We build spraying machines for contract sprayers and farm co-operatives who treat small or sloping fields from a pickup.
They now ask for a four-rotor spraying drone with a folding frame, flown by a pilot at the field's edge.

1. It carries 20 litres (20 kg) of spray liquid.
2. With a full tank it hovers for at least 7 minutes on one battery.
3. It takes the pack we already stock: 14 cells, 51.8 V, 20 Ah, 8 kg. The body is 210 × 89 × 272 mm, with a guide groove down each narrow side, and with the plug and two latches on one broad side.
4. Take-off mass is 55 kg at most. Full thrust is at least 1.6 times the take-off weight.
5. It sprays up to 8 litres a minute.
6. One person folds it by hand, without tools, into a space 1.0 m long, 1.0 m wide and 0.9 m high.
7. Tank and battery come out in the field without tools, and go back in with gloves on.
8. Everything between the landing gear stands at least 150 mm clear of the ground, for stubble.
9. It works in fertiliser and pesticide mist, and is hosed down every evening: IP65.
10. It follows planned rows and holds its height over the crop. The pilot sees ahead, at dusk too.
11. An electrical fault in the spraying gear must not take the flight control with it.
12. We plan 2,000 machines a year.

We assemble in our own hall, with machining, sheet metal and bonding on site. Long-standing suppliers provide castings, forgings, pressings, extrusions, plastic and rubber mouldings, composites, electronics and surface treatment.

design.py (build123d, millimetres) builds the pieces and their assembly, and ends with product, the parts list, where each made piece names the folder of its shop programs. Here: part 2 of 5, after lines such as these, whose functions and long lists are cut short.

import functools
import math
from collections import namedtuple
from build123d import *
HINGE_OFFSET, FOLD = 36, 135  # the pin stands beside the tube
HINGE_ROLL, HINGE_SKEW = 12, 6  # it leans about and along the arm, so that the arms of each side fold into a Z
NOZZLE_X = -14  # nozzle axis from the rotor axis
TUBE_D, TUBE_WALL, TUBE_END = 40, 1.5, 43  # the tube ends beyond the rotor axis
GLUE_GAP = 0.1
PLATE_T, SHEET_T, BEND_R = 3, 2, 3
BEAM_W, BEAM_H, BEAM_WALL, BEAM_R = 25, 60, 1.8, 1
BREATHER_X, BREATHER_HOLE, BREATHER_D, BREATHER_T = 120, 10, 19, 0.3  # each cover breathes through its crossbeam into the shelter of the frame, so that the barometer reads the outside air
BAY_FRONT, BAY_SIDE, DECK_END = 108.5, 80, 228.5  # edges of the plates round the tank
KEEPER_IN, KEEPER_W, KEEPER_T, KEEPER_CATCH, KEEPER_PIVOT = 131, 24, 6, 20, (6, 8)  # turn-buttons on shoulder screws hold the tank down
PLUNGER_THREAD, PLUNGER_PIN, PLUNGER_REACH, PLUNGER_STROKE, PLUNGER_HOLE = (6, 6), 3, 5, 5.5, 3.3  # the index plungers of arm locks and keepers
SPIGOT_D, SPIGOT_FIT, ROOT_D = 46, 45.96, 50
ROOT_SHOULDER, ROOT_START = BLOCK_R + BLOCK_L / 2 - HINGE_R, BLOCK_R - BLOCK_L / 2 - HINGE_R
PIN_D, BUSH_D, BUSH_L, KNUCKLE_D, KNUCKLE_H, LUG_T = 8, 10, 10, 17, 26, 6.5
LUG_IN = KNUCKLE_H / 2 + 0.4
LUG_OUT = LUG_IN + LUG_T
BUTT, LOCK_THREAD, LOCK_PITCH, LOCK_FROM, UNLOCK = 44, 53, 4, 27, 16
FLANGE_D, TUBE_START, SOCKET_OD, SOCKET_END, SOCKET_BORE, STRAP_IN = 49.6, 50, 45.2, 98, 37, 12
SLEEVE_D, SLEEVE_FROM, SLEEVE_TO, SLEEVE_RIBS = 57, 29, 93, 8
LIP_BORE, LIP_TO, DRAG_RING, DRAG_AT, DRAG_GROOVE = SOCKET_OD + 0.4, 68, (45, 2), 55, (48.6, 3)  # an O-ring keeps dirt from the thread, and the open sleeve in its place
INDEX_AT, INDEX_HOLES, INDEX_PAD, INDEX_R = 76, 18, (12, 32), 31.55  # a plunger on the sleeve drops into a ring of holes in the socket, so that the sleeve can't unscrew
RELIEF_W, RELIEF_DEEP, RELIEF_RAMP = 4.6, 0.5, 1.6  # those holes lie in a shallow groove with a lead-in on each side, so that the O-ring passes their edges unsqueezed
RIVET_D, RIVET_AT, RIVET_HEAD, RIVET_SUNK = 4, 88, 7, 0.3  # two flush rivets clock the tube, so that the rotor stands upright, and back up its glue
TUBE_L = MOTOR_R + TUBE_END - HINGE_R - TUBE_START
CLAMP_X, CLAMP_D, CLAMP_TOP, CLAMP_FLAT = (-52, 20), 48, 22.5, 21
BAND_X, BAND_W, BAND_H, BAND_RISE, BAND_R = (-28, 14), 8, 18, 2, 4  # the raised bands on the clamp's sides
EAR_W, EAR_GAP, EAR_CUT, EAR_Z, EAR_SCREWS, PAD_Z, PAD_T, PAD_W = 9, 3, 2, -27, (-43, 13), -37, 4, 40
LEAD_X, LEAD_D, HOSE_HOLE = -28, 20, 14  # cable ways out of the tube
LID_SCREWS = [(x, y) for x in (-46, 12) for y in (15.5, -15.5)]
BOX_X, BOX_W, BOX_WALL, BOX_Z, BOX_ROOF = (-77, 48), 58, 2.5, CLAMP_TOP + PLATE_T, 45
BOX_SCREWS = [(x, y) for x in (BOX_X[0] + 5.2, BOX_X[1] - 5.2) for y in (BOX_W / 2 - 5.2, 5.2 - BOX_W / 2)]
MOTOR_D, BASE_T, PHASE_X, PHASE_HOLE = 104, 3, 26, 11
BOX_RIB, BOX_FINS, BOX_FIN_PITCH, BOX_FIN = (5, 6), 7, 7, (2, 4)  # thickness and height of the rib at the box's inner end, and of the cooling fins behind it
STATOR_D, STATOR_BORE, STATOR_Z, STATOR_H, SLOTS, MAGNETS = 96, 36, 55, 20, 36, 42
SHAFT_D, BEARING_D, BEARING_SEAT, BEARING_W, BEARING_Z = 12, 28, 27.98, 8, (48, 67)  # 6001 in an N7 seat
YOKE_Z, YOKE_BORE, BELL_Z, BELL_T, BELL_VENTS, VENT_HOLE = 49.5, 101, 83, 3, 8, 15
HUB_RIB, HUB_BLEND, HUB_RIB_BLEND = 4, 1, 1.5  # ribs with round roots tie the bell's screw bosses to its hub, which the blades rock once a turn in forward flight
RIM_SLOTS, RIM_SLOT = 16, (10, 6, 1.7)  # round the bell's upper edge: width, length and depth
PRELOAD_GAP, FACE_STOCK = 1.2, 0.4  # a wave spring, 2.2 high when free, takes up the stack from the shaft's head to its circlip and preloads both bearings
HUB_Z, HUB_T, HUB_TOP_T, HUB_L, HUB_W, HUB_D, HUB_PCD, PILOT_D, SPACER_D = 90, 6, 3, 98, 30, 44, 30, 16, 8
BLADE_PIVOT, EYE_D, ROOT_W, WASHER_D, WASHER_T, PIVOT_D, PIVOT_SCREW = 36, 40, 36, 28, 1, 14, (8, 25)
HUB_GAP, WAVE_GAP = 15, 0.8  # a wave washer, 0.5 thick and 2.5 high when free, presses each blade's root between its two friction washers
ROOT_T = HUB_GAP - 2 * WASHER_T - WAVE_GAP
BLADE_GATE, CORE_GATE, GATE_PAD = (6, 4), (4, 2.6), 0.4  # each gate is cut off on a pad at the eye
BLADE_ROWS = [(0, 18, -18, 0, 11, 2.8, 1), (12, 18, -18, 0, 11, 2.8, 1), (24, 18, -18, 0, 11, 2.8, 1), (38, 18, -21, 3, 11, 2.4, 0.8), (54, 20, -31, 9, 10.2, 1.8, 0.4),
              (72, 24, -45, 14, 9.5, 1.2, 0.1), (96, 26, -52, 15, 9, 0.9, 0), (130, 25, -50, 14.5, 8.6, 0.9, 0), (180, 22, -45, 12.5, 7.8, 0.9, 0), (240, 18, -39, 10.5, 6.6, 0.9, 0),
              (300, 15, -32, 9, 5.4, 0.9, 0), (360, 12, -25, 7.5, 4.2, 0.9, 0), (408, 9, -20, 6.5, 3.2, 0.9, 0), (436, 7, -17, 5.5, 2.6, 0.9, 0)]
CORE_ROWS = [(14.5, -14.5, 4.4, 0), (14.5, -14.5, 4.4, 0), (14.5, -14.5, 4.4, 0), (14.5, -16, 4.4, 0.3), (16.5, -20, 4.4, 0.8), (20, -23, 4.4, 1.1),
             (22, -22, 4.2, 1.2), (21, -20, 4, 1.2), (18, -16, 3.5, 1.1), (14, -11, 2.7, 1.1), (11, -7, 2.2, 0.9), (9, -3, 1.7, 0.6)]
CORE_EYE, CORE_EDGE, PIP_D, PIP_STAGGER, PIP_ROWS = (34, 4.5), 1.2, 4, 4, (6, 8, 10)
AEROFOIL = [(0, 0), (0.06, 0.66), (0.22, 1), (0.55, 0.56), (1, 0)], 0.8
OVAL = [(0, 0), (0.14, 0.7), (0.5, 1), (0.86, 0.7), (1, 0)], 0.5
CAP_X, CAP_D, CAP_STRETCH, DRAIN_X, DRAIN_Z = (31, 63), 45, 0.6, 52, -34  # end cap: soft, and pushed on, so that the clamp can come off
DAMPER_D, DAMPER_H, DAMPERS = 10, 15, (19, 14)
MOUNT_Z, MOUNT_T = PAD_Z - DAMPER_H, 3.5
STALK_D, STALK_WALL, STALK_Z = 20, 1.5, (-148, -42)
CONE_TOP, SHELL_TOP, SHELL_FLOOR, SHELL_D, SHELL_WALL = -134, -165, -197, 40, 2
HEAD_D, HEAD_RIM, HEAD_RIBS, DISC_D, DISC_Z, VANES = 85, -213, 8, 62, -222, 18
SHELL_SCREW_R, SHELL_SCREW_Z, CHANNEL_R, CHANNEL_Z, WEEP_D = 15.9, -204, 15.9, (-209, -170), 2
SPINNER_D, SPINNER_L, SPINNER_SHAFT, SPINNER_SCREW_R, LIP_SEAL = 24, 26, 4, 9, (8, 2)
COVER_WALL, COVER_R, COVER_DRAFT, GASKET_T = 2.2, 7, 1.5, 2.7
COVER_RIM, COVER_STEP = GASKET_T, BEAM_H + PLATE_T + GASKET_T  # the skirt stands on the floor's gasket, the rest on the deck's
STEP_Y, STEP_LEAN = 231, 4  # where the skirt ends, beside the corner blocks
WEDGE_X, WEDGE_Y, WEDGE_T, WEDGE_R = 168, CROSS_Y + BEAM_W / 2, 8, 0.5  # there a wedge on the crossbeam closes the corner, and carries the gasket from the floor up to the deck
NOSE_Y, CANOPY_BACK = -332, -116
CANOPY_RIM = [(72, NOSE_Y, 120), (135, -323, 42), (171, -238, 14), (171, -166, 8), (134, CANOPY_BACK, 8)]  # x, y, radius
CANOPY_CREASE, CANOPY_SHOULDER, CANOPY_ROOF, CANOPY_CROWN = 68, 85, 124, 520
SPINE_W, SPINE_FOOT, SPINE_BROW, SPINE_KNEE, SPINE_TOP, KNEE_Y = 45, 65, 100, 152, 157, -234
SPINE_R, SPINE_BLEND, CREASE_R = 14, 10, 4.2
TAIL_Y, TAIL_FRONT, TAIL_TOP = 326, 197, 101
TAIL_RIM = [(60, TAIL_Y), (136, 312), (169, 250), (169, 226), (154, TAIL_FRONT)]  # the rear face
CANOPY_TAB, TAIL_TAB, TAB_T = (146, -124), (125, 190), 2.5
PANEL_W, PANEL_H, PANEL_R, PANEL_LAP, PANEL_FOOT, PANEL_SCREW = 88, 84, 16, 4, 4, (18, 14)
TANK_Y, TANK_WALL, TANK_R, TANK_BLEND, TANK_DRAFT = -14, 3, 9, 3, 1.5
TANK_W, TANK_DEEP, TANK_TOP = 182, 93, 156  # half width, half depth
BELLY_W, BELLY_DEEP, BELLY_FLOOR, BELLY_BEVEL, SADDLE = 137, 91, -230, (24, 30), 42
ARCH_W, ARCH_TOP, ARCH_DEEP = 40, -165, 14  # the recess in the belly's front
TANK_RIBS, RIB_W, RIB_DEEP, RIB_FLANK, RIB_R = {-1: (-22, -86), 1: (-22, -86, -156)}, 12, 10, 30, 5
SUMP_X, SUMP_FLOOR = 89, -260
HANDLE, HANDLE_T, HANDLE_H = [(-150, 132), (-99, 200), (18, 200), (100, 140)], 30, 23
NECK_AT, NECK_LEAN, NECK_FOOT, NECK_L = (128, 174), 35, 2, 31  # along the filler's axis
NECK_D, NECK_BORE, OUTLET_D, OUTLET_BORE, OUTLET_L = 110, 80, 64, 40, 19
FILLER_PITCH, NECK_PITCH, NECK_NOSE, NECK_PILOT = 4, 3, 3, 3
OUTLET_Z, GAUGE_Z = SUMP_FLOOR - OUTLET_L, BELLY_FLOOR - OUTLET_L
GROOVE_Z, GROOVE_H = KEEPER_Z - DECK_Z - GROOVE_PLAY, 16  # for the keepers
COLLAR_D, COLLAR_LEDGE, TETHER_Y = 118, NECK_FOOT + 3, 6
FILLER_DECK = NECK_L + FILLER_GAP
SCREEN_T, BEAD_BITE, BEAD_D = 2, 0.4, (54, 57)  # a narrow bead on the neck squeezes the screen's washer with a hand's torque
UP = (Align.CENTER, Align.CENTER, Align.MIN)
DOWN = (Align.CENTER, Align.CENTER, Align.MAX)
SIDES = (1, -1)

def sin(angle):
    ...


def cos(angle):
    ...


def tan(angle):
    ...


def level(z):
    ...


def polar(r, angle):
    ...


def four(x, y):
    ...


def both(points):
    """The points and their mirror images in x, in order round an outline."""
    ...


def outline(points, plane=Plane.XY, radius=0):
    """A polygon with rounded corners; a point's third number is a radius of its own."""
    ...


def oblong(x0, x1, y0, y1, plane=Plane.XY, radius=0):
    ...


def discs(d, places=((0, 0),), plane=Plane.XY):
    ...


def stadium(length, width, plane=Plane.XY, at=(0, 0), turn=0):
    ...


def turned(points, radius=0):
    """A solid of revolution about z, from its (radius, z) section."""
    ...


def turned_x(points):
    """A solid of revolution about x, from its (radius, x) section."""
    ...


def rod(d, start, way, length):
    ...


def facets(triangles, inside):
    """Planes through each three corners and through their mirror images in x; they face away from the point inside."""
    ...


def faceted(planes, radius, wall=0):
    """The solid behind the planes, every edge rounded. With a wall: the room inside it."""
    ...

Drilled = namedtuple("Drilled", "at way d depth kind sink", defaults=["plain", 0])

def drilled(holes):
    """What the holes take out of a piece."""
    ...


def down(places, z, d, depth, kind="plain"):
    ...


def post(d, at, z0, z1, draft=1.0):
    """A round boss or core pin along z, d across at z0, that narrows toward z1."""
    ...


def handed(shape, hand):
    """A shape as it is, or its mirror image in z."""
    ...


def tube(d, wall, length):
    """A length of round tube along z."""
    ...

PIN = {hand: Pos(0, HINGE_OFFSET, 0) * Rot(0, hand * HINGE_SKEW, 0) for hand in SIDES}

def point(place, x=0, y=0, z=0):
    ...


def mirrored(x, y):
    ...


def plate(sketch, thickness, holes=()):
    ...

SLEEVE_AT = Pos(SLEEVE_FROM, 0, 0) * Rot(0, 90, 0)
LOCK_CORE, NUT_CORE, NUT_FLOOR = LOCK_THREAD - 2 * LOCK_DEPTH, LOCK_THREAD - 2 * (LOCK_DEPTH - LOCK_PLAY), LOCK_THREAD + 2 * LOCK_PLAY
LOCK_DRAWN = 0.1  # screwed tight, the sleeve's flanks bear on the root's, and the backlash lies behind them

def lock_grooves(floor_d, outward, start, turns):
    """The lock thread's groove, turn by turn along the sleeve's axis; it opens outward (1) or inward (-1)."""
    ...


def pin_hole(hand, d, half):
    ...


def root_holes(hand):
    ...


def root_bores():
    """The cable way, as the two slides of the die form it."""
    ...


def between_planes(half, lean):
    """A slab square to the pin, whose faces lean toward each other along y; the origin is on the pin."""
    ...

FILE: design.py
@functools.cache
def hinge_root_casting():
    """Spigot, body, thread and two lugs, with a slot for the socket's strap; the die opens along y. Turned faces have 0.5 of stock."""
    r, spigot, thread, lug = ROOT_D / 2, SPIGOT_D / 2 + 0.5, LOCK_THREAD / 2 + 0.5, KNUCKLE_D / 2
    with BuildPart() as lugs:
        with BuildSketch():
            Circle(lug)
            add(outline(both([(17, 10 - HINGE_OFFSET), polar(lug, 14)])))
        extrude(amount=LUG_OUT + 1, both=True)
        add(between_planes(LUG_OUT, -0.6), mode=Mode.INTERSECT)
        add(between_planes(LUG_IN, 0.6), mode=Mode.SUBTRACT)
    with BuildPart() as slot:
        add(between_planes(LUG_IN, 0.6))
        split(bisect_by=Plane((-2, 0, 0), z_dir=(1, tan(3), 0)), keep=Keep.TOP)
    with BuildPart() as part:
        add(turned_x([(0, ROOT_START), (spigot, ROOT_START), (spigot, ROOT_SHOULDER - 0.7), (r, ROOT_SHOULDER - 0.4), (r, LOCK_FROM + r - thread), (thread, LOCK_FROM),
                      (thread, BUTT + 0.5), (0, BUTT + 0.5)]))
        add(PIN[1] * slot.part, mode=Mode.SUBTRACT)
        add(PIN[1] * lugs.part)
        add(root_bores(), mode=Mode.SUBTRACT)
    return part.part


def hinge_root(hand):
    r, thread = SPIGOT_FIT / 2, LOCK_THREAD / 2
    with BuildPart() as part:
        add(handed(hinge_root_casting(), hand))
        add(turned_x([(r - 0.8, ROOT_START), (30, ROOT_START), (30, ROOT_SHOULDER), (r, ROOT_SHOULDER), (r, ROOT_START + 0.8)]), mode=Mode.SUBTRACT)
        add(turned_x([(0, BUTT), (thread - 1, BUTT), (thread, BUTT - 1), (thread, LOCK_FROM - 1), (30, LOCK_FROM - 1), (30, BUTT + 1), (0, BUTT + 1)]), mode=Mode.SUBTRACT)
        for groove in lock_grooves(LOCK_CORE, 1, -1.5 * LOCK_PITCH, 6):
            add(SLEEVE_AT * groove, mode=Mode.SUBTRACT)
        add(drilled(root_holes(hand)), mode=Mode.SUBTRACT)
    return part.part


def make_left_hinge_root():
    return hinge_root(1)


def make_right_hinge_root():
    return hinge_root(-1)


def socket_holes(hand):
    def radial(x, angle, d, sink=0):
        return Drilled((x, *polar(SOCKET_OD / 2, angle)), (0, *polar(-1, angle)), d, (SOCKET_OD - TUBE_D) / 2 + 0.5, "plain", sink)

    rivets = [radial(RIVET_AT, angle - hand * HINGE_ROLL, RIVET_D + 0.1, RIVET_HEAD + 2 * RIVET_SUNK) for angle in (0, 180)]  # level when the arm is open
    return [pin_hole(hand, BUSH_D, KNUCKLE_H / 2), *rivets, *[radial(INDEX_AT, 360 / INDEX_HOLES * k, PLUNGER_HOLE) for k in range(INDEX_HOLES)]]


def socket_bore():
    """What one slide of the die forms: the cable way, and the tube's seat."""
    r, seat_r, floor = SOCKET_BORE / 2, TUBE_D / 2 - 0.4, TUBE_START + 0.4
    return turned_x([(0, BUTT), (r - 0.2, BUTT), (r, floor), (seat_r - 0.6, floor), (seat_r, SOCKET_END), (0, SOCKET_END)])


def under_strap():
    """The room of the other slide, which forms the flange's face and the strap's inside."""
    r = SOCKET_BORE / 2 - 0.2
    with BuildPart() as part:
        extrude(outline([(BUTT, -30), (BUTT, STRAP_IN), (BUTT - 100, STRAP_IN + 100 * tan(1)), (BUTT - 100, -30)]), 30, both=True)
        add(turned_x([(0, BUTT), (r, BUTT), (r + 100 * tan(1), BUTT - 100), (0, BUTT - 100)]))
    return part.part


@functools.cache
def hinge_socket_casting():
    """Knuckle, strap, flange and body; the die opens along z. The strap fills the root's slot, under the sleeve. Turned faces have 0.5 of stock."""
    flange, body, half = FLANGE_D / 2, SOCKET_OD / 2 + 0.5, KNUCKLE_H / 2
    with BuildPart() as strap:
        extrude(outline([(-5, HINGE_OFFSET - 5), (22, STRAP_IN - 2), (TUBE_START - 2, STRAP_IN - 2), (TUBE_START - 2, 50), (-5, 50)]), 20, both=True, taper=1.5)
        add(turned_x([(0, -5), (HINGE_OFFSET, -5), (HINGE_OFFSET + 7, 5), (flange, SLEEVE_FROM - 3), (flange, TUBE_START), (0, TUBE_START)]), mode=Mode.INTERSECT)
        for way in SIDES:
            add(post(KNUCKLE_D + 2, (0, HINGE_OFFSET), 0, way * (half + 2), 1.5))
        for way in SIDES:
            add(post(BUSH_D - 1.8, (way * 0.7, HINGE_OFFSET), way * (half + 2), 0, 1), mode=Mode.SUBTRACT)
            extrude(outline([(5.5, 27), (11, 22.5), (21, 22.5), (10.5, 33)], level(way * 2.5 - 1), 1.6), 18, dir=(0, 0, way), taper=-1.5, mode=Mode.SUBTRACT)  # cores the elbow out
            split(bisect_by=Plane(PIN[1]).offset(way * half), keep=Keep.BOTTOM if way > 0 else Keep.TOP)
    with BuildPart() as part:
        add(turned_x([(0, BUTT), (flange, BUTT), (flange, TUBE_START + 0.4), (body, TUBE_START + 0.7), (body, SOCKET_END), (0, SOCKET_END)]))
        extrude(outline([(BUTT - 1, 30), (BUTT + 1, 30), (BUTT, 0), (BUTT + 1, -30), (BUTT - 1, -30)], Plane.XZ.offset(-STRAP_IN)), -20, mode=Mode.SUBTRACT)  # draft beside the strap
        add(strap.part)
        add(under_strap(), mode=Mode.SUBTRACT)
        add(socket_bore(), mode=Mode.SUBTRACT)
    return part.part


def index_relief():
    """The groove's section, (radius, x) from the socket's mouth inward; its ramps run on as far above the body as they go into it."""
    floor, clear, half = SOCKET_OD / 2 - RELIEF_DEEP, SOCKET_OD / 2 + RELIEF_DEEP, RELIEF_W / 2
    return [(clear, INDEX_AT + half + 2 * RELIEF_RAMP), (floor, INDEX_AT + half), (floor, INDEX_AT - half), (clear, INDEX_AT - half - 2 * RELIEF_RAMP)]


def hinge_socket(hand):
    r, seat_r = SOCKET_OD / 2, (TUBE_D + GLUE_GAP) / 2
    with BuildPart() as part:
        add(handed(hinge_socket_casting(), hand))
        add(turned_x([(r, TUBE_START), (30, TUBE_START), (30, SOCKET_END), (r - 0.6, SOCKET_END), (r, SOCKET_END - 2)]), mode=Mode.SUBTRACT)
        add(turned_x(index_relief()), mode=Mode.SUBTRACT)
        add(turned_x([(0, TUBE_START), (seat_r, TUBE_START), (seat_r, SOCKET_END - 0.5), (seat_r + 0.5, SOCKET_END), (0, SOCKET_END)]), mode=Mode.SUBTRACT)
        add(drilled(socket_holes(hand)), mode=Mode.SUBTRACT)
    return part.part


def make_left_hinge_socket():
    return hinge_socket(1)


def make_right_hinge_socket():
    return hinge_socket(-1)


SLEEVE_L, SLEEVE_RUN_OUT, SLEEVE_LIP, SLEEVE_SKIRT, SLEEVE_GROOVE = (x - SLEEVE_FROM for x in (SLEEVE_TO, BUTT + 1, TUBE_START, LIP_TO, DRAG_AT))  # from its mouth
SLEEVE_HOLES = [Drilled((0, INDEX_R, INDEX_AT - SLEEVE_FROM), (0, -1, 0), PLUNGER_THREAD[0], 7.5, "tap")]


@functools.cache
def lock_sleeve_casting():
    """Along z from its mouth; thread and lip are cored and then turned."""
    r, core, lip = SLEEVE_D / 2, NUT_CORE / 2, LIP_BORE / 2
    with BuildPart() as part:
        add(turned([(core - 0.3, 0), (r + 0.7, 0), (r, SLEEVE_L - 9), (r - 1.2, SLEEVE_L), (core + 0.2, SLEEVE_L), (core - 0.3, SLEEVE_SKIRT),
                    (lip - 0.7, SLEEVE_SKIRT), (lip - 0.3, SLEEVE_LIP - 0.4), (core - 0.7, SLEEVE_LIP - 0.4)]))
        with PolarLocations(r - 0.2, SLEEVE_RIBS):
            add(extrude(oblong(-2, 2, -4, 4, radius=1.5), SLEEVE_L - 11, taper=0.6, mode=Mode.PRIVATE))
        extrude(oblong(-INDEX_PAD[0] / 2, INDEX_PAD[0] / 2, r - 2, INDEX_PAD[1], radius=1.5), SLEEVE_L - 10, taper=0.6)
    return part.part


def make_lock_sleeve():
    relief, core, lip = NUT_FLOOR / 2 + 0.1, NUT_CORE / 2, LIP_BORE / 2
    with BuildPart() as part:
        add(lock_sleeve_casting())
        add(turned([(0, 0), (core + 1, 0), (core, 1), (core, SLEEVE_RUN_OUT), (relief, SLEEVE_RUN_OUT), (relief, SLEEVE_LIP), (lip + 0.3, SLEEVE_LIP), (lip, SLEEVE_LIP + 0.3),
                    (lip, SLEEVE_SKIRT), (0, SLEEVE_SKIRT)]), mode=Mode.SUBTRACT)
        for groove in lock_grooves(NUT_FLOOR, -1, LOCK_DRAWN - LOCK_PITCH, 6):
            add(groove & rod(SLEEVE_D, (0, 0, -10), (0, 0, 1), SLEEVE_RUN_OUT + 11), mode=Mode.SUBTRACT)
        extrude(discs(DRAG_GROOVE[0], plane=level(SLEEVE_GROOVE)), DRAG_GROOVE[1] / 2, both=True, mode=Mode.SUBTRACT)
        add(drilled(SLEEVE_HOLES), mode=Mode.SUBTRACT)
    return part.part


PIN_FIT, PIN_L, PIN_THREAD, PIN_THREAD_L, PIN_HEAD = PIN_D - 0.1, 2 * LUG_OUT + 0.3, 6, 11, (13, 3)


def make_hinge_pin():
    """The head bears on z = 0; nut and washer tighten on the shoulder and leave the lugs free."""
    r, stud, head, end = PIN_FIT / 2, PIN_THREAD / 2, PIN_HEAD[0] / 2, -PIN_L - PIN_THREAD_L
    return turned([(0, PIN_HEAD[1]), (head - 0.5, PIN_HEAD[1]), (head, PIN_HEAD[1] - 0.5), (head, 0), (r, 0), (r, 0.4 - PIN_L), (r - 0.4, -PIN_L),
                   (stud, -PIN_L), (stud, end + 0.7), (stud - 0.7, end), (0, end)])


TUBE_MOTOR = TUBE_L - TUBE_END  # the rotor axis, along the tube
TUBE_HOLES = [
    Drilled((TUBE_MOTOR + LEAD_X, 0, TUBE_D / 2), (0, 0, -1), LEAD_D, 8),
    Drilled((TUBE_MOTOR + NOZZLE_X, 0, -TUBE_D / 2), (0, 0, 1), HOSE_HOLE, 6),
    *[Drilled((TUBE_MOTOR + NOZZLE_X, side * TUBE_D / 2, 0), (0, -side, 0), 4.2, 3) for side in SIDES],
    *[Drilled((RIVET_AT - TUBE_START, side * TUBE_D / 2, 0), (0, -side, 0), RIVET_D + 0.1, 3) for side in SIDES],
]


def make_arm_tube():
    """Carbon-fibre tube, which comes cut, with all its holes drilled in one set-up."""
    with BuildPart() as part:
        add(tube(TUBE_D, TUBE_WALL, TUBE_L), rotation=(0, 90, 0))
        add(drilled(TUBE_HOLES), mode=Mode.SUBTRACT)
    return part.part


def end_cap_room():
    (x0, x1), r, seat_r = CAP_X, CAP_D / 2, (TUBE_D - CAP_STRETCH) / 2
    return turned_x([(0, x0), (seat_r + 0.7, x0), (seat_r, x0 + 1.5), (seat_r, TUBE_END), (seat_r - 0.6, TUBE_END), (r - 3.8, x1 - 6), (r - 6.2, x1 - 3.2), (0, x1 - 2.2)])


def make_end_cap():
    (x0, x1), r = CAP_X, CAP_D / 2
    with BuildPart() as part:
        add(turned_x([(0, x0), (r, x0), (r, TUBE_END + 2), (r - 1.5, x1 - 5), (r - 5, x1 - 1), (12, x1 - 0.7), (11, x1), (0, x1 + 0.4)]))
        add(post(15, (DRAIN_X, 0), -12, DRAIN_Z, 2))
        add(end_cap_room(), mode=Mode.SUBTRACT)
        add(post(9.4, (DRAIN_X, 0), DRAIN_Z, -10, 0.6), mode=Mode.SUBTRACT)
    return part.part


# ---------------------------------------------------------------- motor unit

CLAMP_HOLES = [
    *down(LID_SCREWS, CLAMP_TOP, 4, 13, "tap"),
    Drilled((LEAD_X, 0, CLAMP_TOP), (0, 0, -1), LEAD_D, 9),
    Drilled((NOZZLE_X, 0, PAD_Z), (0, 0, 1), HOSE_HOLE, 21),
    *[Drilled((NOZZLE_X + x, y, PAD_Z), (0, 0, 1), 4, PAD_T + 1.5, "tap") for x, y in four(*DAMPERS)],
    *[Drilled((NOZZLE_X, side * CLAMP_D / 2, 0), (0, -side, 0), 4, 5, "tap") for side in SIDES],
    *[Drilled((x, -EAR_W, EAR_Z), (0, 1, 0), 4.5, EAR_W - EAR_GAP / 2) for x in EAR_SCREWS],
    *[Drilled((x, EAR_W, EAR_Z), (0, -1, 0), 4, EAR_W - 0.5, "tap") for x in EAR_SCREWS],
]


def clamp_profile(plane=Plane.XY):
    """A ring with two ears, a flat for the motor above and a pad for the nozzle below."""
    with BuildSketch(plane) as sketch:
        Circle(CLAMP_D / 2)
        add(oblong(-30, 30, CLAMP_TOP, 30), mode=Mode.SUBTRACT)
        add(oblong(-CLAMP_FLAT, CLAMP_FLAT, 0, CLAMP_TOP, radius=1.5))
        add(oblong(-CLAMP_D / 2 - BAND_RISE, CLAMP_D / 2 + BAND_RISE, -BAND_H / 2, BAND_H / 2, radius=1.5))
        add(oblong(-EAR_W, EAR_W, PAD_Z + 1, 0))
        add(oblong(-PAD_W / 2, PAD_W / 2, PAD_Z, PAD_Z + PAD_T, radius=1))
        Circle(TUBE_D / 2, mode=Mode.SUBTRACT)
        add(oblong(-EAR_GAP / 2, EAR_GAP / 2, PAD_Z + PAD_T, 0), mode=Mode.SUBTRACT)
    return sketch.sketch


BAND_EDGES = [CLAMP_X[0] - BAND_R, *[x + way * BAND_W / 2 for x in BAND_X for way in (-1, 1)], CLAMP_X[1] + 2 * BAND_R]
BAND_GAPS = list(zip(BAND_EDGES[::2], BAND_EDGES[1::2]))  # where the profile's side ribs are milled away


def make_motor_clamp():
    with BuildPart() as part:
        extrude(clamp_profile(Plane.YZ.offset(CLAMP_X[0])), CLAMP_X[1] - CLAMP_X[0])
        extrude(oblong(*CLAMP_X, -EAR_W, 0, level(PAD_Z + PAD_T)), EAR_CUT, mode=Mode.SUBTRACT)  # frees one ear from the pad
        for side in SIDES:
            for x0, x1 in BAND_GAPS:
                extrude(oblong(x0, x1, side * CLAMP_D / 2, side * (CLAMP_D / 2 + 3 * BAND_R), radius=BAND_R), BAND_H / 2 + 1, both=True, mode=Mode.SUBTRACT)
        add(drilled(CLAMP_HOLES), mode=Mode.SUBTRACT)
    return part.part


def box_outline(z, inset=0):
    return oblong(BOX_X[0] + inset, BOX_X[1] - inset, inset - BOX_W / 2, BOX_W / 2 - inset, level(z), 6 - inset)


def lid_outline():
    with BuildSketch() as sketch:
        add(box_outline(0, 0.4))
        add(discs(4.5, LID_SCREWS), mode=Mode.SUBTRACT)
        add(discs(3.4, BOX_SCREWS), mode=Mode.SUBTRACT)
        add(discs(LEAD_D, [(LEAD_X, 0)]), mode=Mode.SUBTRACT)
    return sketch.sketch


def make_base_lid():
    return plate(lid_outline(), PLATE_T)


BASE_HOLES = [Drilled((x, y, BOX_Z), (0, 0, 1), 3, 7.5, "blind") for x, y in BOX_SCREWS]
TOWER_TOP, TOWER_BORE, STATOR_FIT = STATOR_Z + STATOR_H, 25, STATOR_BORE - GLUE_GAP / 2


@functools.cache
def motor_base_casting():
    """The controller's box, the motor's flange and the bearing tower. Seats have 0.4 of stock."""
    r, seat_r, waist = STATOR_BORE / 2, BEARING_D / 2 - 0.4, TOWER_BORE / 2
    low, high, top, roof = BEARING_Z[0] + BEARING_W - 0.4, BEARING_Z[1] + 0.4, TOWER_TOP + FACE_STOCK, BOX_ROOF + BASE_T
    with BuildPart() as part:
        extrude(box_outline(BOX_ROOF), BOX_Z - BOX_ROOF, taper=1)
        extrude(box_outline(BOX_Z, BOX_WALL), BOX_ROOF - BOX_Z, taper=1.5, mode=Mode.SUBTRACT)
        for x, y in BOX_SCREWS:
            extrude(oblong(x - 3.6, x + 3.6, y - 3.6, y + 3.6, level(BOX_ROOF), 2.5), BOX_Z - BOX_ROOF, taper=1)
        extrude(box_outline(BOX_ROOF), BASE_T, taper=3)
        add(post(MOTOR_D - 1, (0, 0), BOX_ROOF, BOX_ROOF + BASE_T, 3))
        add(turned([(0, BOX_ROOF + 1), (r + 2, BOX_ROOF + 1), (r + 1.8, STATOR_Z + 0.4), (r + 0.7, STATOR_Z + 0.4), (r + 0.35, top), (0, top)]))
        extrude(oblong(BOX_X[0] + 0.5, BOX_X[0] + 0.5 + BOX_RIB[0], 4 - BOX_W / 2, BOX_W / 2 - 4, level(roof), 2), BOX_RIB[1], taper=3)
        for k in range(BOX_FINS):
            y = (k - BOX_FINS // 2) * BOX_FIN_PITCH
            extrude(oblong(BOX_X[0] + 3, -math.sqrt((MOTOR_D / 2 + 3) ** 2 - y**2), y - BOX_FIN[0] / 2, y + BOX_FIN[0] / 2, level(roof)), BOX_FIN[1], taper=3)
        add(turned([(0, BOX_ROOF), (seat_r, BOX_ROOF), (seat_r - 0.4, low), (waist, low), (waist + 0.3, high), (seat_r - 0.3, high), (seat_r, top), (0, top)]), mode=Mode.SUBTRACT)
        add(post(PHASE_HOLE, (PHASE_X, 0), BOX_ROOF + BASE_T, BOX_ROOF, 3), mode=Mode.SUBTRACT)
    return part.part


def make_motor_base():
    r, seat_r = STATOR_FIT / 2, BEARING_SEAT / 2
    with BuildPart() as part:
        add(motor_base_casting())
        add(turned([(r, STATOR_Z), (24, STATOR_Z), (24, TOWER_TOP + 1), (0, TOWER_TOP + 1), (0, TOWER_TOP), (r - 0.5, TOWER_TOP), (r, TOWER_TOP - 0.5)]), mode=Mode.SUBTRACT)
        for mouth, floor, way in ((BOX_ROOF, BEARING_Z[0] + BEARING_W, 1), (TOWER_TOP, BEARING_Z[1], -1)):
            add(turned([(0, mouth), (seat_r + 0.5, mouth), (seat_r, mouth + way * 0.5), (seat_r, floor), (0, floor)]), mode=Mode.SUBTRACT)
        add(drilled(BASE_HOLES), mode=Mode.SUBTRACT)
    return part.part


SHAFT_END, SHAFT_HEAD, CLIP_GROOVE, SHAFT_PRESS = 44.5, 4, (11.5, 1.1), 0.03
CLIP_T, PILOT_FIT = 1, PILOT_D - 0.02
CLIP_Z = BEARING_Z[0] - CLIP_T  # the groove's lower wall, on which the circlip bears


def make_motor_shaft():
    r, fit, groove, clip = SHAFT_D / 2, (SHAFT_D + SHAFT_PRESS) / 2, CLIP_GROOVE[0] / 2, CLIP_Z + CLIP_GROOVE[1]
    head, top = PILOT_FIT / 2, HUB_Z + SHAFT_HEAD
    return turned([(0, SHAFT_END), (r - 0.5, SHAFT_END), (r, SHAFT_END + 0.5), (r, CLIP_Z), (groove, CLIP_Z), (groove, clip), (r, clip),
                   (r, TOWER_TOP), (fit, TOWER_TOP + 1), (fit, HUB_Z), (head, HUB_Z), (head, top - 0.5), (head - 0.5, top), (0, top)])


HUB_SCREWS = [polar(HUB_PCD / 2, 45 + 90 * k) for k in range(4)]
BELL_LOW, HUB_LOW, YOKE_FIT = 79, TOWER_TOP + PRELOAD_GAP, YOKE_BORE - GLUE_GAP
BELL_HOLES = down(HUB_SCREWS, HUB_Z, 4, HUB_Z - BELL_LOW + 1.5, "tap")


@functools.cache
def rotor_bell_casting():
    """Two of the vents take the pivot screws' nuts. Both ends of the hub have stock."""
    r, spigot, top, low, high = MOTOR_D / 2, YOKE_BORE / 2, BELL_Z + BELL_T, HUB_LOW - FACE_STOCK, HUB_Z + FACE_STOCK
    width, length, depth = RIM_SLOT
    with BuildPart() as part:
        add(turned([(0, low), (8.4, low), (9.2, BELL_Z), (spigot - 3, BELL_Z), (spigot - 2.6, BELL_LOW), (spigot + 0.3, BELL_LOW), (spigot + 0.5, BELL_Z - 0.4),
                    (r, BELL_Z - 0.4), (r - 0.15, top - 0.6), (r - 0.8, top), (9.2, top), (9, high), (0, high)]))
        for at in HUB_SCREWS:
            add(post(7.6, at, BELL_Z, high, 2))
            add(post(7.6, at, BELL_Z, BELL_LOW, 2))
        with PolarLocations(0, len(HUB_SCREWS), 45):
            for end in (high, BELL_LOW):
                add(extrude(oblong(SHAFT_D / 2, HUB_PCD / 2, -HUB_RIB / 2, HUB_RIB / 2, level(BELL_Z)), end - BELL_Z, taper=2, mode=Mode.PRIVATE))
        for z, within, blend in ((BELL_LOW, HUB_PCD / 3, HUB_RIB_BLEND), (BELL_Z, HUB_D / 2, HUB_BLEND), (top, HUB_D / 2, HUB_BLEND)):
            fillet([edge for edge in part.edges().filter_by(level(z)).filter_by_position(Axis.Z, z, z) if (edge.center() - (0, 0, z)).length < within], blend)
        for k in range(BELL_VENTS):
            add(post(VENT_HOLE, polar(BLADE_PIVOT, 360 / BELL_VENTS * k), top, BELL_Z, 4), mode=Mode.SUBTRACT)
        with PolarLocations(r, RIM_SLOTS, 180 / RIM_SLOTS):
            add(extrude(oblong(-length, length, -width / 2, width / 2, level(top), 2), -depth, taper=5, mode=Mode.PRIVATE), mode=Mode.SUBTRACT)
        add(post(SHAFT_D - 0.7, (0, 0), low, BELL_Z, 2), mode=Mode.SUBTRACT)
        add(post(SHAFT_D - 0.7, (0, 0), high, BELL_Z, 2), mode=Mode.SUBTRACT)
    return part.part

def make_rotor_bell():  # with its shaft and magnets it is balanced to G6.3 by putty inside the rim, which is not drawn
    r = YOKE_FIT / 2
    with BuildPart() as part:
        add(rotor_bell_casting())
        add(turned([(r - 0.4, BELL_LOW), (54, BELL_LOW), (54, BELL_Z), (r, BELL_Z), (r, BELL_LOW + 0.4)]), mode=Mode.SUBTRACT)
        split(bisect_by=level(HUB_LOW), keep=Keep.TOP)
        split(bisect_by=level(HUB_Z), keep=Keep.BOTTOM)
        Cylinder(SHAFT_D / 2, 2 * HUB_Z, mode=Mode.SUBTRACT)
        add(drilled(BELL_HOLES), mode=Mode.SUBTRACT)
    return part.part


PIVOTS = [(0, BLADE_PIVOT), (0, -BLADE_PIVOT)]
PIVOT_FIT = PIVOT_D - 0.05
# The pilot and both pivots are reamed in one jig, so that the blades stand evenly about the shaft
HUB_PLATE_HOLES = [*down([(0, 0)], HUB_T, PILOT_D, HUB_T + 1, "ream"), *down(PIVOTS, HUB_T, PIVOT_SCREW[0], HUB_T + 1, "ream")]
HUB_COVER_HOLES = down(PIVOTS, HUB_TOP_T, PIVOT_SCREW[0], HUB_TOP_T + 1, "ream")


def blade_swing():
    """How far a blade turns each way until its neck meets a hub spacer."""
    x, y = HUB_SCREWS[0][0], HUB_SCREWS[0][1] - BLADE_PIVOT
    return math.floor(math.degrees(math.atan2(x, y) - math.asin((ROOT_W + SPACER_D) / 2 / math.hypot(x, y))))


def hub_outline():
    with BuildSketch() as sketch:
        SlotOverall(HUB_L, HUB_W, rotation=90)
        Circle(HUB_D / 2)
        add(discs(4.5, HUB_SCREWS), mode=Mode.SUBTRACT)
    return sketch.sketch


def make_hub_plate():
    return plate(hub_outline(), HUB_T, HUB_PLATE_HOLES)


def make_hub_cover():
    return plate(hub_outline(), HUB_TOP_T, HUB_COVER_HOLES)


def make_pivot_sleeve():
    return tube(PIVOT_FIT, (PIVOT_FIT - PIVOT_SCREW[0]) / 2, HUB_GAP)


def blade_section(x, lead, trail, pitch, thick, edge, oval, lift=0):
    """A cambered section with a land at each edge."""
    chord, swell = lead - trail, thick - edge
    blend = lambda a, b: a + (b - a) * oval
    spot = lambda share, rise: (y := lead - share * chord, y * tan(pitch) + lift + rise)
    bulge, above = [tuple(map(blend, a, b)) for a, b in zip(AEROFOIL[0], OVAL[0])], blend(AEROFOIL[1], OVAL[1])
    upper = [spot(share, edge / 2 + swell * above * part) for share, part in bulge]
    lower = [spot(share, -edge / 2 - swell * (1 - above) * part) for share, part in bulge]
    along = [blend(math.sqrt(share), share) for share, _ in bulge]
    with BuildSketch(Plane.YZ.offset(x)) as sketch:
        with BuildLine():
            add(Edge.make_spline([Vector(at) for at in upper], parameters=along))
            Line(upper[-1], lower[-1])
            add(Edge.make_spline([Vector(at) for at in lower], parameters=along))
            Line(lower[0], upper[0])
        make_face()
    return sketch.sketch


CORE_SECTIONS = [(x, lead, trail, pitch, thick, CORE_EDGE, oval, lift) for (x, _, _, pitch, _, _, oval), (lead, trail, thick, lift) in zip(BLADE_ROWS, CORE_ROWS)]


@functools.cache
def blade_body(of_core=False):
    """Aerofoil, eye and gate pad, of the whole blade or of its core."""
    sections, (eye_d, eye_t), (gate_w, gate_t) = (CORE_SECTIONS, CORE_EYE, CORE_GATE) if of_core else (BLADE_ROWS, (EYE_D, ROOT_T), BLADE_GATE)
    with BuildPart() as part:
        loft([blade_section(*row) for row in sections], ruled=of_core)
        for way in SIDES:
            add(post(eye_d, (0, 0), 0, way * eye_t / 2, 2))
            extrude(oblong(-eye_d / 2 - GATE_PAD, -10, -gate_w / 2 - 0.5, gate_w / 2 + 0.5), way * (gate_t / 2 + 0.5), taper=1)
    return part.part


def blade_bore():
    return [post(PIVOT_D + 0.2, (0, 0), 0, way * ROOT_T, -0.6) for way in SIDES]


def core_stub():
    """What is left of the core's gate."""
    with BuildPart() as part:
        extrude(oblong(-CORE_EYE[0] / 2 - GATE_PAD - 0.1, -10, -CORE_GATE[0] / 2, CORE_GATE[0] / 2), CORE_GATE[1] / 2, both=True)
    return part.part


def core_pips():
    """Cones from the core's crest through the blade's upper and lower face."""
    pips = []
    for x, lead, trail, pitch, thick, edge, _, lift in (CORE_SECTIONS[k] for k in PIP_ROWS):
        y = lead - (lead - trail) / 3
        z = y * tan(pitch) + lift + (thick - edge) / 4
        pips += [post(PIP_D, (x + way * PIP_STAGGER, y), z, z + way * ROOT_T / 2, 3) for way in SIDES]
    return pips


@functools.cache
def make_blade_core_ccw():
    with BuildPart() as part:
        add(blade_body(of_core=True))
        add([pip & blade_body() for pip in core_pips()])
        add(blade_bore(), mode=Mode.SUBTRACT)
    return part.part


@functools.cache
def make_blade_ccw():
    """Blades are weighed about their eyes and paired within 0.1 per cent, 3 N of unbalance in hover."""
    with BuildPart() as part:
        add(blade_body())
        for room in (blade_bore(), blade_body(of_core=True), core_pips(), core_stub()):
            add(room, mode=Mode.SUBTRACT)
    return part.part


def other_hand(shape):
    with BuildPart() as part:
        add(shape)
        mirror(about=Plane.XZ, mode=Mode.REPLACE)
    return part.part


def make_blade_core_cw():
    return other_hand(make_blade_core_ccw())


def make_blade_cw():
    return other_hand(make_blade_ccw())


# ---------------------------------------------------------------- nozzle

STALK_SEAT, STALK_MOUTH = STALK_D / 2 + 0.02, STALK_D / 2 + 0.16  # radii of a glued seat, at its floor and at its mouth


def make_stalk_mount():
    (x, y), low, top = DAMPERS, MOUNT_Z - MOUNT_T, STALK_Z[1] + 2.5
    with BuildPart() as part:
        extrude(oblong(-x - 7, x + 7, -y - 6.5, y + 6.5, level(low), 6), MOUNT_T, taper=2)
        add(post(STALK_D + 6.4, (0, 0), low, top))
        add(turned([(0, low), (STALK_MOUTH, low), (STALK_SEAT, STALK_Z[1]), (8.2, STALK_Z[1]), (8.1, top), (0, top)]), mode=Mode.SUBTRACT)
        extrude(discs(4.5, four(x, y), level(low)), MOUNT_T, mode=Mode.SUBTRACT)
    return part.part


def make_stalk():
    return tube(STALK_D, STALK_WALL, STALK_Z[1] - STALK_Z[0])


SHELL_SCREWS = [(0, SHELL_SCREW_R), (0, -SHELL_SCREW_R)]
SPINNER_SCREWS = [polar(SPINNER_SCREW_R, angle) for angle in (45, 225)]


def make_nozzle_cap():
    r, ledge, flange = SHELL_D / 2, STALK_Z[0], SHELL_TOP + 2.5
    with BuildPart() as part:
        add(turned([(STALK_MOUTH, CONE_TOP), (STALK_SEAT + 1.8, CONE_TOP), (STALK_SEAT + 2.1, ledge + 2), (r + 0.5, flange), (r + 2, flange), (r + 2.1, SHELL_TOP),
                    (r - 1.3, SHELL_TOP), (11.2, ledge - 2), (8.4, ledge - 2), (8.3, ledge), (STALK_SEAT, ledge)]))
        for at in SHELL_SCREWS:
            add(post(6.6, at, ledge - 1, SHELL_TOP, 0.6) & turned([(0, SHELL_TOP), (r, SHELL_TOP), (STALK_SEAT + 1.5, ledge), (0, ledge)]))
        extrude(discs(2.3, SHELL_SCREWS, level(SHELL_TOP)), 6.8, mode=Mode.SUBTRACT)
    return part.part


RINSE_X, SHAFT_TUBE = HEAD_D / 2 - 12, 8
SHELL_BOSSES = [*[(at, SHELL_TOP, SHELL_SCREW_Z) for at in SHELL_SCREWS], ((CHANNEL_R, 0), CHANNEL_Z[1], CHANNEL_Z[0])]  # place, top, lower end


def shell_pins():
    """The holes that the mould's pins form from above: for the screws, the liquid, the shaft, its seal."""
    return [*[post(3.9, at, top, low, 0.52) for at, top, low in SHELL_BOSSES], rod(SPINNER_SHAFT + 0.4, (0, 0, SHELL_FLOOR), (0, 0, -1), SHELL_WALL + SHAFT_TUBE),
            rod(LIP_SEAL[0], (0, 0, SHELL_FLOOR), (0, 0, -1), LIP_SEAL[1]),
            *[rod(2.3, (*at, SHELL_FLOOR), (0, 0, -1), SHELL_WALL) for at in SPINNER_SCREWS], rod(WEEP_D, (-CHANNEL_R, 0, SHELL_FLOOR), (0, 0, -1), SHELL_WALL)]


def make_nozzle_shell():
    """The motor's cup with the feed channel in its wall, and the guard over the disc."""
    r, head, under = SHELL_D / 2, HEAD_D / 2, SHELL_FLOOR - SHELL_WALL
    with BuildPart() as part:
        add(turned([(0, SHELL_FLOOR), (r - 2, SHELL_FLOOR), (r - 1.7, SHELL_TOP), (r, SHELL_TOP), (r + 0.3, SHELL_FLOOR), (head - 6, SHELL_FLOOR - 4), (head - 0.3, HEAD_RIM + 6), (head, HEAD_RIM),
                    (head - 2, HEAD_RIM), (head - 2.3, HEAD_RIM + 5.2), (head - 7, SHELL_FLOOR - 5.9), (r, under), (6, under), (5.9, under - 1.6), (4.5, under - 2.4),
                    (4.4, under - SHAFT_TUBE), (0, under - SHAFT_TUBE)]))
        rib = [(r - 1, SHELL_FLOOR - 1), (r - 1, SHELL_FLOOR + 2), (head - 5, SHELL_FLOOR - 2), (head - 1, HEAD_RIM + 6.5), (head - 6.5, SHELL_FLOOR - 5)]
        with PolarLocations(0, HEAD_RIBS, 180 / HEAD_RIBS):
            add(extrude(outline(rib, Plane.XZ), 0.8, both=True, mode=Mode.PRIVATE))
        for at, top, low in SHELL_BOSSES:
            add(post(7.4, at, under, top, 0.55))
            add(post(7.4, at, under, low, 0.55))
            web = oblong(math.hypot(*at), r - 1, -3.2, 3.2, level(under))
            extrude(web.rotate(Axis.Z, math.degrees(math.atan2(at[1], at[0]))), top - under, taper=0.55)
        add(post(10, (RINSE_X, 0), SHELL_FLOOR - 3.5, SHELL_FLOOR + 4, 3))  # blind boss for a rinsing hose
        add(post(6, (RINSE_X, 0), SHELL_FLOOR - 7, SHELL_FLOOR + 2, 3), mode=Mode.SUBTRACT)
        add(shell_pins(), mode=Mode.SUBTRACT)
    return part.part


def flatted(d, plane):
    """The section of the disc's shaft."""
    with BuildSketch(plane) as sketch:
        Circle(d / 2)
        add(oblong(d / 2 - 0.5, d, -d, d), mode=Mode.SUBTRACT)
    return sketch.sketch


DISC_HUB, DISC_T, DISC_RISE, DISC_WELL, VANE_H = 9, 3, 1.6, 20, 2.5  # the working face is flat, so that the spray passes 3.5 under the guard
DISC_HOLES = [Drilled((0, 0, DISC_Z), (0, 0, 1), 2.2, 3)]


@functools.cache
def spray_disc_moulding():
    r = DISC_D / 2
    with BuildPart() as part:
        add(turned([(0, DISC_Z), (DISC_WELL + 2, DISC_Z), (r, DISC_Z + DISC_RISE), (r - 0.1, DISC_Z + DISC_T), (4.5, DISC_Z + DISC_T), (4.3, DISC_Z + DISC_HUB), (0, DISC_Z + DISC_HUB)]))
        with PolarLocations(0, VANES):
            add(extrude(oblong(DISC_WELL, r - 0.5, -0.8, 0.8, level(DISC_Z + DISC_T)), VANE_H, taper=1, mode=Mode.PRIVATE))
        extrude(flatted(SPINNER_SHAFT - 0.04, level(DISC_Z + 2)), DISC_HUB, mode=Mode.SUBTRACT)
    return part.part


def make_spray_disc():
    with BuildPart() as part:
        add(spray_disc_moulding())
        add(drilled(DISC_HOLES), mode=Mode.SUBTRACT)
    return part.part


# ---------------------------------------------------------------- covers


def skirt(rim, way):
    """Upright facets on a cover's rim, with 1.5 degrees of draft."""
    triangles = []
    for a, b in zip([(-rim[0][0], rim[0][1]), *rim], [*rim, (-rim[-1][0], rim[-1][1])]):
        inward = Vector(a[1] - b[1], b[0] - a[0]).normalized() * way * 100 * tan(COVER_DRAFT)
        triangles.append([(*a, 0), (*b, 0), (a[0] + inward.X, a[1] + inward.Y, 100)])
    return triangles


UNDER = [(0, 0, -30), (1, 0, -30), (0, 1, -30)]


def crown(corners, wall):
    """The ball whose top passes through three corners."""
    circle = Edge.make_three_point_arc(*corners)
    up = circle.normal() * math.copysign(1, circle.normal().Z)
    centre = circle.arc_center - up * math.sqrt(CANOPY_CROWN**2 - circle.radius**2)
    return Solid.make_sphere(CANOPY_CROWN - wall, Plane(centre, x_dir=(0, 0, -1), z_dir=(1, 0, 0)))


def canopy_block(x0, x1):
    with BuildPart() as part:
        extrude(oblong(x0, x1, NOSE_Y - 8, CANOPY_BACK + 8, level(-10)), 200)
    return part.part


def canopy_wing(side, wall):
    """A crowned roof, and a crowned slope down to the nose."""
    x, y, _ = CANOPY_RIM[2]
    peak, shoulder = (side * (SPINE_FOOT - 3), KNEE_Y + 2, CANOPY_ROOF), (side * x, y, CANOPY_SHOULDER)
    with BuildPart() as part:
        add(canopy_block(side * SPINE_W, side * (x + 8)))
        for corner in ((side * 105, CANOPY_BACK, CANOPY_ROOF - 9), (side * SPINE_FOOT, NOSE_Y, CANOPY_CREASE)):
            add(crown([peak, shoulder, corner], wall), mode=Mode.INTERSECT)
        fillet(part.edges().filter_by(lambda edge: edge.distance_to(Vector(peak) / 2 + Vector(shoulder) / 2) < 10), SPINE_R - wall)
    return part.part


@functools.cache
def canopy_body(wall=0):
    """The canopy's spine and wings, trimmed to its rim; with a wall, the room under them."""
    brow, knee, top = (SPINE_W, NOSE_Y + 2, SPINE_BROW), (SPINE_W, KNEE_Y, SPINE_KNEE), (SPINE_W - 3, CANOPY_BACK, SPINE_TOP)
    across = lambda a, b: [a, b, (0, *a[1:])]
    spine = [across(brow, knee), across(knee, top), [brow, knee, (SPINE_FOOT, NOSE_Y, CANOPY_CREASE)], [knee, top, (SPINE_FOOT - 3, KNEE_Y + 2, CANOPY_ROOF)]]
    with BuildPart() as part:
        add(faceted(facets(spine, (0, -220, 40)), SPINE_R, wall))
        add(canopy_block(-90, 90), mode=Mode.INTERSECT)
        for side in SIDES:
            add(canopy_wing(side, wall))
            fillet(part.edges(Select.NEW).filter_by(lambda edge: 50 < abs(edge.center().X) < 80), SPINE_BLEND + wall)
        extrude(offset(outline(both(CANOPY_RIM)), -wall, mode=Mode.PRIVATE), 200, taper=COVER_DRAFT, mode=Mode.INTERSECT)
        fillet(part.edges(Select.NEW).filter_by(lambda edge: edge.bounding_box().min.Z > 20), CREASE_R - wall)
    return part.part


@functools.cache
def tail_body(wall=0):
    cheek, shoulder = TAIL_RIM[1:3]
    top = [(0, TAIL_FRONT, TAIL_TOP), (100, TAIL_FRONT, TAIL_TOP), (0, TAIL_Y, TAIL_TOP - 3)]
    bevel = [(0, TAIL_Y, TAIL_TOP - 6), (100, TAIL_Y, TAIL_TOP - 6), (0, TAIL_Y - 36, TAIL_TOP)]
    corner = [(*cheek, TAIL_TOP - 18), (*shoulder, TAIL_TOP - 14), (cheek[0] - 16, cheek[1] - 16, TAIL_TOP)]
    return faceted(facets([*skirt(TAIL_RIM, -1), top, bevel, corner, UNDER], (0, 260, 40)), COVER_R, wall)


def skirt_end(z):
    """How far from the machine's middle the leaning end of a skirt stands at that height."""
    return STEP_Y + (COVER_STEP - z) * tan(STEP_LEAN)


def under_rim(way):
    """What lies under a cover's stepped rim; way is -1 for the nose and 1 for the tail."""
    points = [(400, -60), (400, COVER_RIM), (skirt_end(COVER_RIM), COVER_RIM), (STEP_Y, COVER_STEP), (40, COVER_STEP), (40, -60)]
    with BuildPart() as part:
        extrude(outline([(way * y, z) for y, z in points], Plane.YZ), 240, both=True)
    return part.part


def panel_plane(y, way):
    """The outside of a cover's end wall: y runs up it, z out of it."""
    return Plane((0, y, 0), x_dir=(-way, 0, 0), z_dir=(0, way * cos(COVER_DRAFT), sin(COVER_DRAFT)))


def window_outline(grow, low, plane=Plane.XY):
    half, top = PANEL_W / 2 + grow, PANEL_H + grow
    with BuildSketch(plane) as sketch:
        add(outline(both([(half + (PANEL_H - low) * tan(1), low), (half, top)])))
        fillet(sketch.vertices().group_by(Axis.Y)[-1], PANEL_R + grow)
    return sketch.sketch


def cover(body, end, tab, reach):
    """A shell with the window for its panel and two tabs whose feet are screwed to the deck; reach points from a tab to the wall."""
    with BuildPart() as part:
        add(body())
        for side in SIDES:
            at, way = Vector(side * tab[0], tab[1]), Vector(side * reach[0], reach[1]).normalized()
            extrude(stadium(26, 12, level(COVER_STEP), at + way * 7, math.degrees(math.atan2(way.Y, way.X))), TAB_T, taper=2)
        add(body(COVER_WALL), mode=Mode.SUBTRACT)
        add(under_rim(math.copysign(1, end)), mode=Mode.SUBTRACT)
        extrude(window_outline(0, -5, panel_plane(end, math.copysign(1, end))), 5, both=True, mode=Mode.SUBTRACT)
        add([post(9, at, COVER_STEP, COVER_STEP - GASKET_T, 2) for at in mirrored(*tab)])
        extrude(discs(4.5, mirrored(*tab), level(COVER_STEP)), GASKET_T, both=True, mode=Mode.SUBTRACT)
    return part.part


def make_canopy():
    return cover(canopy_body, NOSE_Y, CANOPY_TAB, (-4, -3))


def make_tail_cover():
    return cover(tail_body, TAIL_Y, TAIL_TAB, (0, 1))


PANEL_SEAT = panel_plane(0, -1)
PANEL_HOLES = [Drilled((side * PANEL_SCREW[0], PANEL_SCREW[1], 0), (0, 0, 1), 4, PANEL_FOOT + 1) for side in SIDES]


@functools.cache
def panel_moulding():
    """The dark panel fills the window and is cemented behind its edge; its foot holds the cover down. Origin: on the floor, under the wall's outside."""
    half, lap = PANEL_SCREW[0] + 9, PANEL_SEAT.offset(-COVER_WALL - 0.05)
    with BuildPart() as part:
        loft([oblong(-half, half, 0, PANEL_FOOT + 0.6, Plane.XZ.offset(-2)), oblong(0.4 - half, half - 0.4, 0, PANEL_FOOT - 0.2, Plane.XZ.offset(-PANEL_SCREW[1] - 7))])
        split(bisect_by=lap, keep=Keep.BOTTOM)
        extrude(window_outline(-0.2, COVER_RIM, lap), COVER_WALL + 0.05)
        extrude(window_outline(PANEL_LAP, COVER_RIM, lap), -2)
        extrude(window_outline(-3, COVER_RIM + 2, lap.offset(-2)), 2, mode=Mode.SUBTRACT)
    return part.part


def make_cover_panel():
    with BuildPart() as part:
        add(panel_moulding())
        add(drilled(PANEL_HOLES), mode=Mode.SUBTRACT)
    return part.part


def gasket(rim):
    """Foam tape under a cover's skirt and up both its ends, as it sits squeezed from 4 mm."""
    way, edge = math.copysign(1, rim[0][1]), outline(both(rim))
    with BuildPart() as part:
        with BuildSketch():
            add(offset(edge, 0.8, mode=Mode.PRIVATE))
            add(offset(edge, -COVER_WALL + 0.2, mode=Mode.PRIVATE), mode=Mode.SUBTRACT)
            add(oblong(-200, 200, 0, way * (skirt_end(0) - GASKET_T)), mode=Mode.SUBTRACT)
        extrude(amount=GASKET_T)
        ends = [(rim[2][0] - z * tan(COVER_DRAFT), skirt_end(z), z) for z in (0, COVER_STEP)]
        for side in SIDES:
            loft([oblong(side * (x - COVER_WALL - 0.4), side * (x + 0.4), way * (y - GASKET_T), way * y, level(z)) for x, y, z in ends], ruled=True)
    return part.part


def deck_gasket(rim):
    """The same tape under the rest of the cover's rim, on the deck."""
    way, edge, lean = math.copysign(1, rim[0][1]), outline(both(rim), radius=COVER_R + 1), COVER_STEP * tan(COVER_DRAFT)
    with BuildPart() as part:
        with BuildSketch():
            add(offset(edge, 0.4 - lean, mode=Mode.PRIVATE))
            add(offset(edge, -COVER_WALL - 0.4 - lean, mode=Mode.PRIVATE), mode=Mode.SUBTRACT)
            add(oblong(-200, 200, 0, way * DECK_END), mode=Mode.INTERSECT)
        extrude(amount=GASKET_T)
    return part.part


WEDGE_CORNERS = [(0, 0), *[(skirt_end(z) - GASKET_T - WEDGE_Y, z) for z in (0, BEAM_H)], (0, BEAM_H)]


def make_corner_wedge():
    """Hard rubber sheet, 80 Shore A; x runs out from the crossbeam, y up from the floor."""
    with BuildPart() as part:
        extrude(outline(WEDGE_CORNERS, radius=WEDGE_R), WEDGE_T / 2, both=True)
    return part.part


def make_breather():
    """A water-repellent mesh on an adhesive ring, drawn as a disc"""
    with BuildPart() as part:
        Cylinder(BREATHER_D / 2, BREATHER_T, align=UP)
    return part.part


# ---------------------------------------------------------------- tank

NECK = Plane((NECK_AT[0], 0, NECK_AT[1]), x_dir=(cos(NECK_LEAN), 0, -sin(NECK_LEAN)), z_dir=(sin(NECK_LEAN), 0, cos(NECK_LEAN)))


def tank_facets(x0, x1, deep, z0, z1, corner, top, bottom):
    """A block of the tank, its flanks drafted from the parting at y = 0, with bevelled corners (x, y) and top and bottom edges."""
    planes = []
    for way in SIDES:
        planes.append(Plane((0, way * deep, 0), z_dir=(0, way, 0)))
        for x, side in ((x0, -1), (x1, 1)):
            planes.append(Plane((x, 0, 0), z_dir=(side, way * tan(TANK_DRAFT), 0)))
            planes.append(Plane((x - side * corner[0], way * deep, 0), z_dir=(side * corner[1], way * corner[0], 0)))
    for z, side, bevel in ((z0, -1, bottom), (z1, 1, top)):
        planes.append(Plane((0, 0, z), z_dir=(0, 0, side)))
        if bevel:
            planes += [Plane((x, y, z - side * bevel), z_dir=(*way, side * 0.8)) for x, y, way in ((x0, 0, (-1, 0)), (x1, 0, (1, 0)), (0, -deep, (0, -1)), (0, deep, (0, 1)))]
    return planes


def handle(wall):
    with BuildPart() as part:
        with BuildLine(Plane.XZ) as path:
            FilletPolyline(*HANDLE, radius=HANDLE_H)
        with BuildSketch(Plane(path.line @ 0, x_dir=(0, 1, 0), z_dir=path.line % 0)):
            RectangleRounded(HANDLE_T - 2 * wall, HANDLE_H - 2 * wall, 10 - wall)
        sweep(path=path.line)
    return part.part


def groove(side, wall):
    """The keeper's groove in one flank."""
    x0, x1 = KEEPER_IN - 1.5 - wall, BELLY_W + 12
    points = [(x0, GROOVE_Z - wall), (x1, GROOVE_Z - wall), (x1, GROOVE_Z + GROOVE_H + 14 + wall * 1.2), (x0, GROOVE_Z + GROOVE_H - 6 + wall * 0.45)]
    with BuildPart() as part:
        extrude(outline([(side * x, z) for x, z in points], Plane.XZ, 1 + wall), BELLY_DEEP, both=True)
    return part.part


def tank_rib(way, z, wall):
    """A hollow rib across the front (-1) or rear (1) wall."""
    floor, mouth, half = BELLY_DEEP - RIB_DEEP - wall, BELLY_DEEP + 8, RIB_W / 2 + wall * tan(45 - RIB_FLANK / 2)
    wide = half + (mouth - floor) * tan(RIB_FLANK)
    with BuildPart() as part:
        extrude(outline([(way * floor, z - half, 3 + wall), (way * mouth, z - wide), (way * mouth, z + wide), (way * floor, z + half, 3 + wall)], Plane.YZ), BELLY_W, both=True)
    return part.part


def tank_arch(wall):
    """The recess above the saddle; its sides open toward the front."""
    floor = ARCH_DEEP - BELLY_DEEP
    sides = [Plane((x, floor, z), z_dir=(a, tan(RIB_FLANK) * math.hypot(a, c), c)) for side in SIDES for x, z, a, c in ((side * ARCH_W, 0, side, 0), (side * (ARCH_W - 18), ARCH_TOP, side, 0.8))]
    ends = [Plane((0, floor, ARCH_TOP), z_dir=(0, tan(RIB_FLANK), 1)), Plane((0, 0, SUMP_FLOOR), z_dir=(0, 0, -1)), Plane((0, floor, 0), z_dir=(0, 1, 0)), Plane((0, -BELLY_DEEP - 14, 0), z_dir=(0, -1, 0))]
    return faceted([*sides, *ends], 6, -wall)


def filler_boss(wall):
    with BuildPart() as part:
        Cylinder(NECK_D / 2 - wall, 75, align=DOWN)
        fillet(part.edges().group_by(Axis.Z)[-1], 5 - wall)
    return NECK.offset(NECK_FOOT - wall) * part.part


OUTLETS = [Pos(side * SUMP_X, 0, OUTLET_Z) for side in SIDES]
GAUGE = Pos(0, 0, GAUGE_Z)
TANK_HOLES = [*[Drilled(point(place, z=OUTLET_L), (0, 0, 1), OUTLET_BORE + 2 * NECK_PILOT, TANK_WALL + 1) for place in (*OUTLETS, GAUGE)],
              Drilled(tuple(NECK.offset(NECK_FOOT).origin), tuple(-NECK.z_dir), NECK_BORE + 2 * NECK_PILOT, TANK_WALL + 1)]


@functools.cache
def tank_body(wall=0):
    """The outside of the tank as it leaves the mould; with a wall, the room inside."""
    head = [*tank_facets(-TANK_W, TANK_W, TANK_DEEP, 0, TANK_TOP, (30, 40), 20, 0), NECK.offset(-7)]
    belly = tank_facets(-BELLY_W, BELLY_W, BELLY_DEEP, BELLY_FLOOR, 40, BELLY_BEVEL, 0, 10)
    sumps = [tank_facets(x0, x1, BELLY_DEEP - 1, SUMP_FLOOR, BELLY_FLOOR + 50, BELLY_BEVEL, 0, 16) for x0, x1 in ((SADDLE, BELLY_W - 1), (1 - BELLY_W, -SADDLE))]
    with BuildPart() as part:
        add(faceted(head, TANK_R, wall))
        for body in (filler_boss(wall), handle(wall), *[faceted(planes, TANK_R, wall) for planes in (belly, *sumps)]):
            add(body)
            fillet(part.edges(Select.NEW), TANK_BLEND + wall)
        add([groove(side, wall) for side in SIDES], mode=Mode.SUBTRACT)
        for recess in (*[tank_rib(way, z, wall) for way, heights in TANK_RIBS.items() for z in heights], tank_arch(wall)):
            add(recess, mode=Mode.SUBTRACT)
            fillet(part.edges(Select.NEW), RIB_R - wall)
    return part.part


def make_tank():
    with BuildPart() as part:
        add(tank_body())
        add(tank_body(TANK_WALL), mode=Mode.SUBTRACT)
        add(drilled(TANK_HOLES), mode=Mode.SUBTRACT)
    return part.part


def make_outlet_neck():
    """Along z from its weld face; the pilot stands in the tank's hole, and the bead at its end bears on the seal."""
    r, inside, pilot, (bead_in, bead_out) = OUTLET_D / 2, OUTLET_BORE / 2, OUTLET_BORE / 2 + NECK_PILOT - 0.1, (d / 2 for d in BEAD_D)
    return turned([(inside, -NECK_PILOT), (pilot, -NECK_PILOT), (pilot, 0), (r, 0), (r, OUTLET_L - NECK_NOSE - 2), (bead_out, OUTLET_L - 1.5), (bead_out, OUTLET_L),
                   (bead_in, OUTLET_L), (bead_in, OUTLET_L - 1), (inside, OUTLET_L - 1)])


def threaded_bore(d, pitch, mouth, run_out, floor):
    """What the lathe takes out of a moulding: the thread, and its core diameter on to the floor."""
    r, core = d / 2, (d - pitch) / 2
    return turned([(0, mouth), (r, mouth), (r, run_out), (core, run_out), (core, floor), (0, floor)])


COLLAR_RUN_OUT, COLLAR_LEAD_IN, FILLER_THREAD = COLLAR_LEDGE + 5, (NECK_D + 0.4, 3.5), (COLLAR_LEDGE + 8, FILLER_DECK - 5)
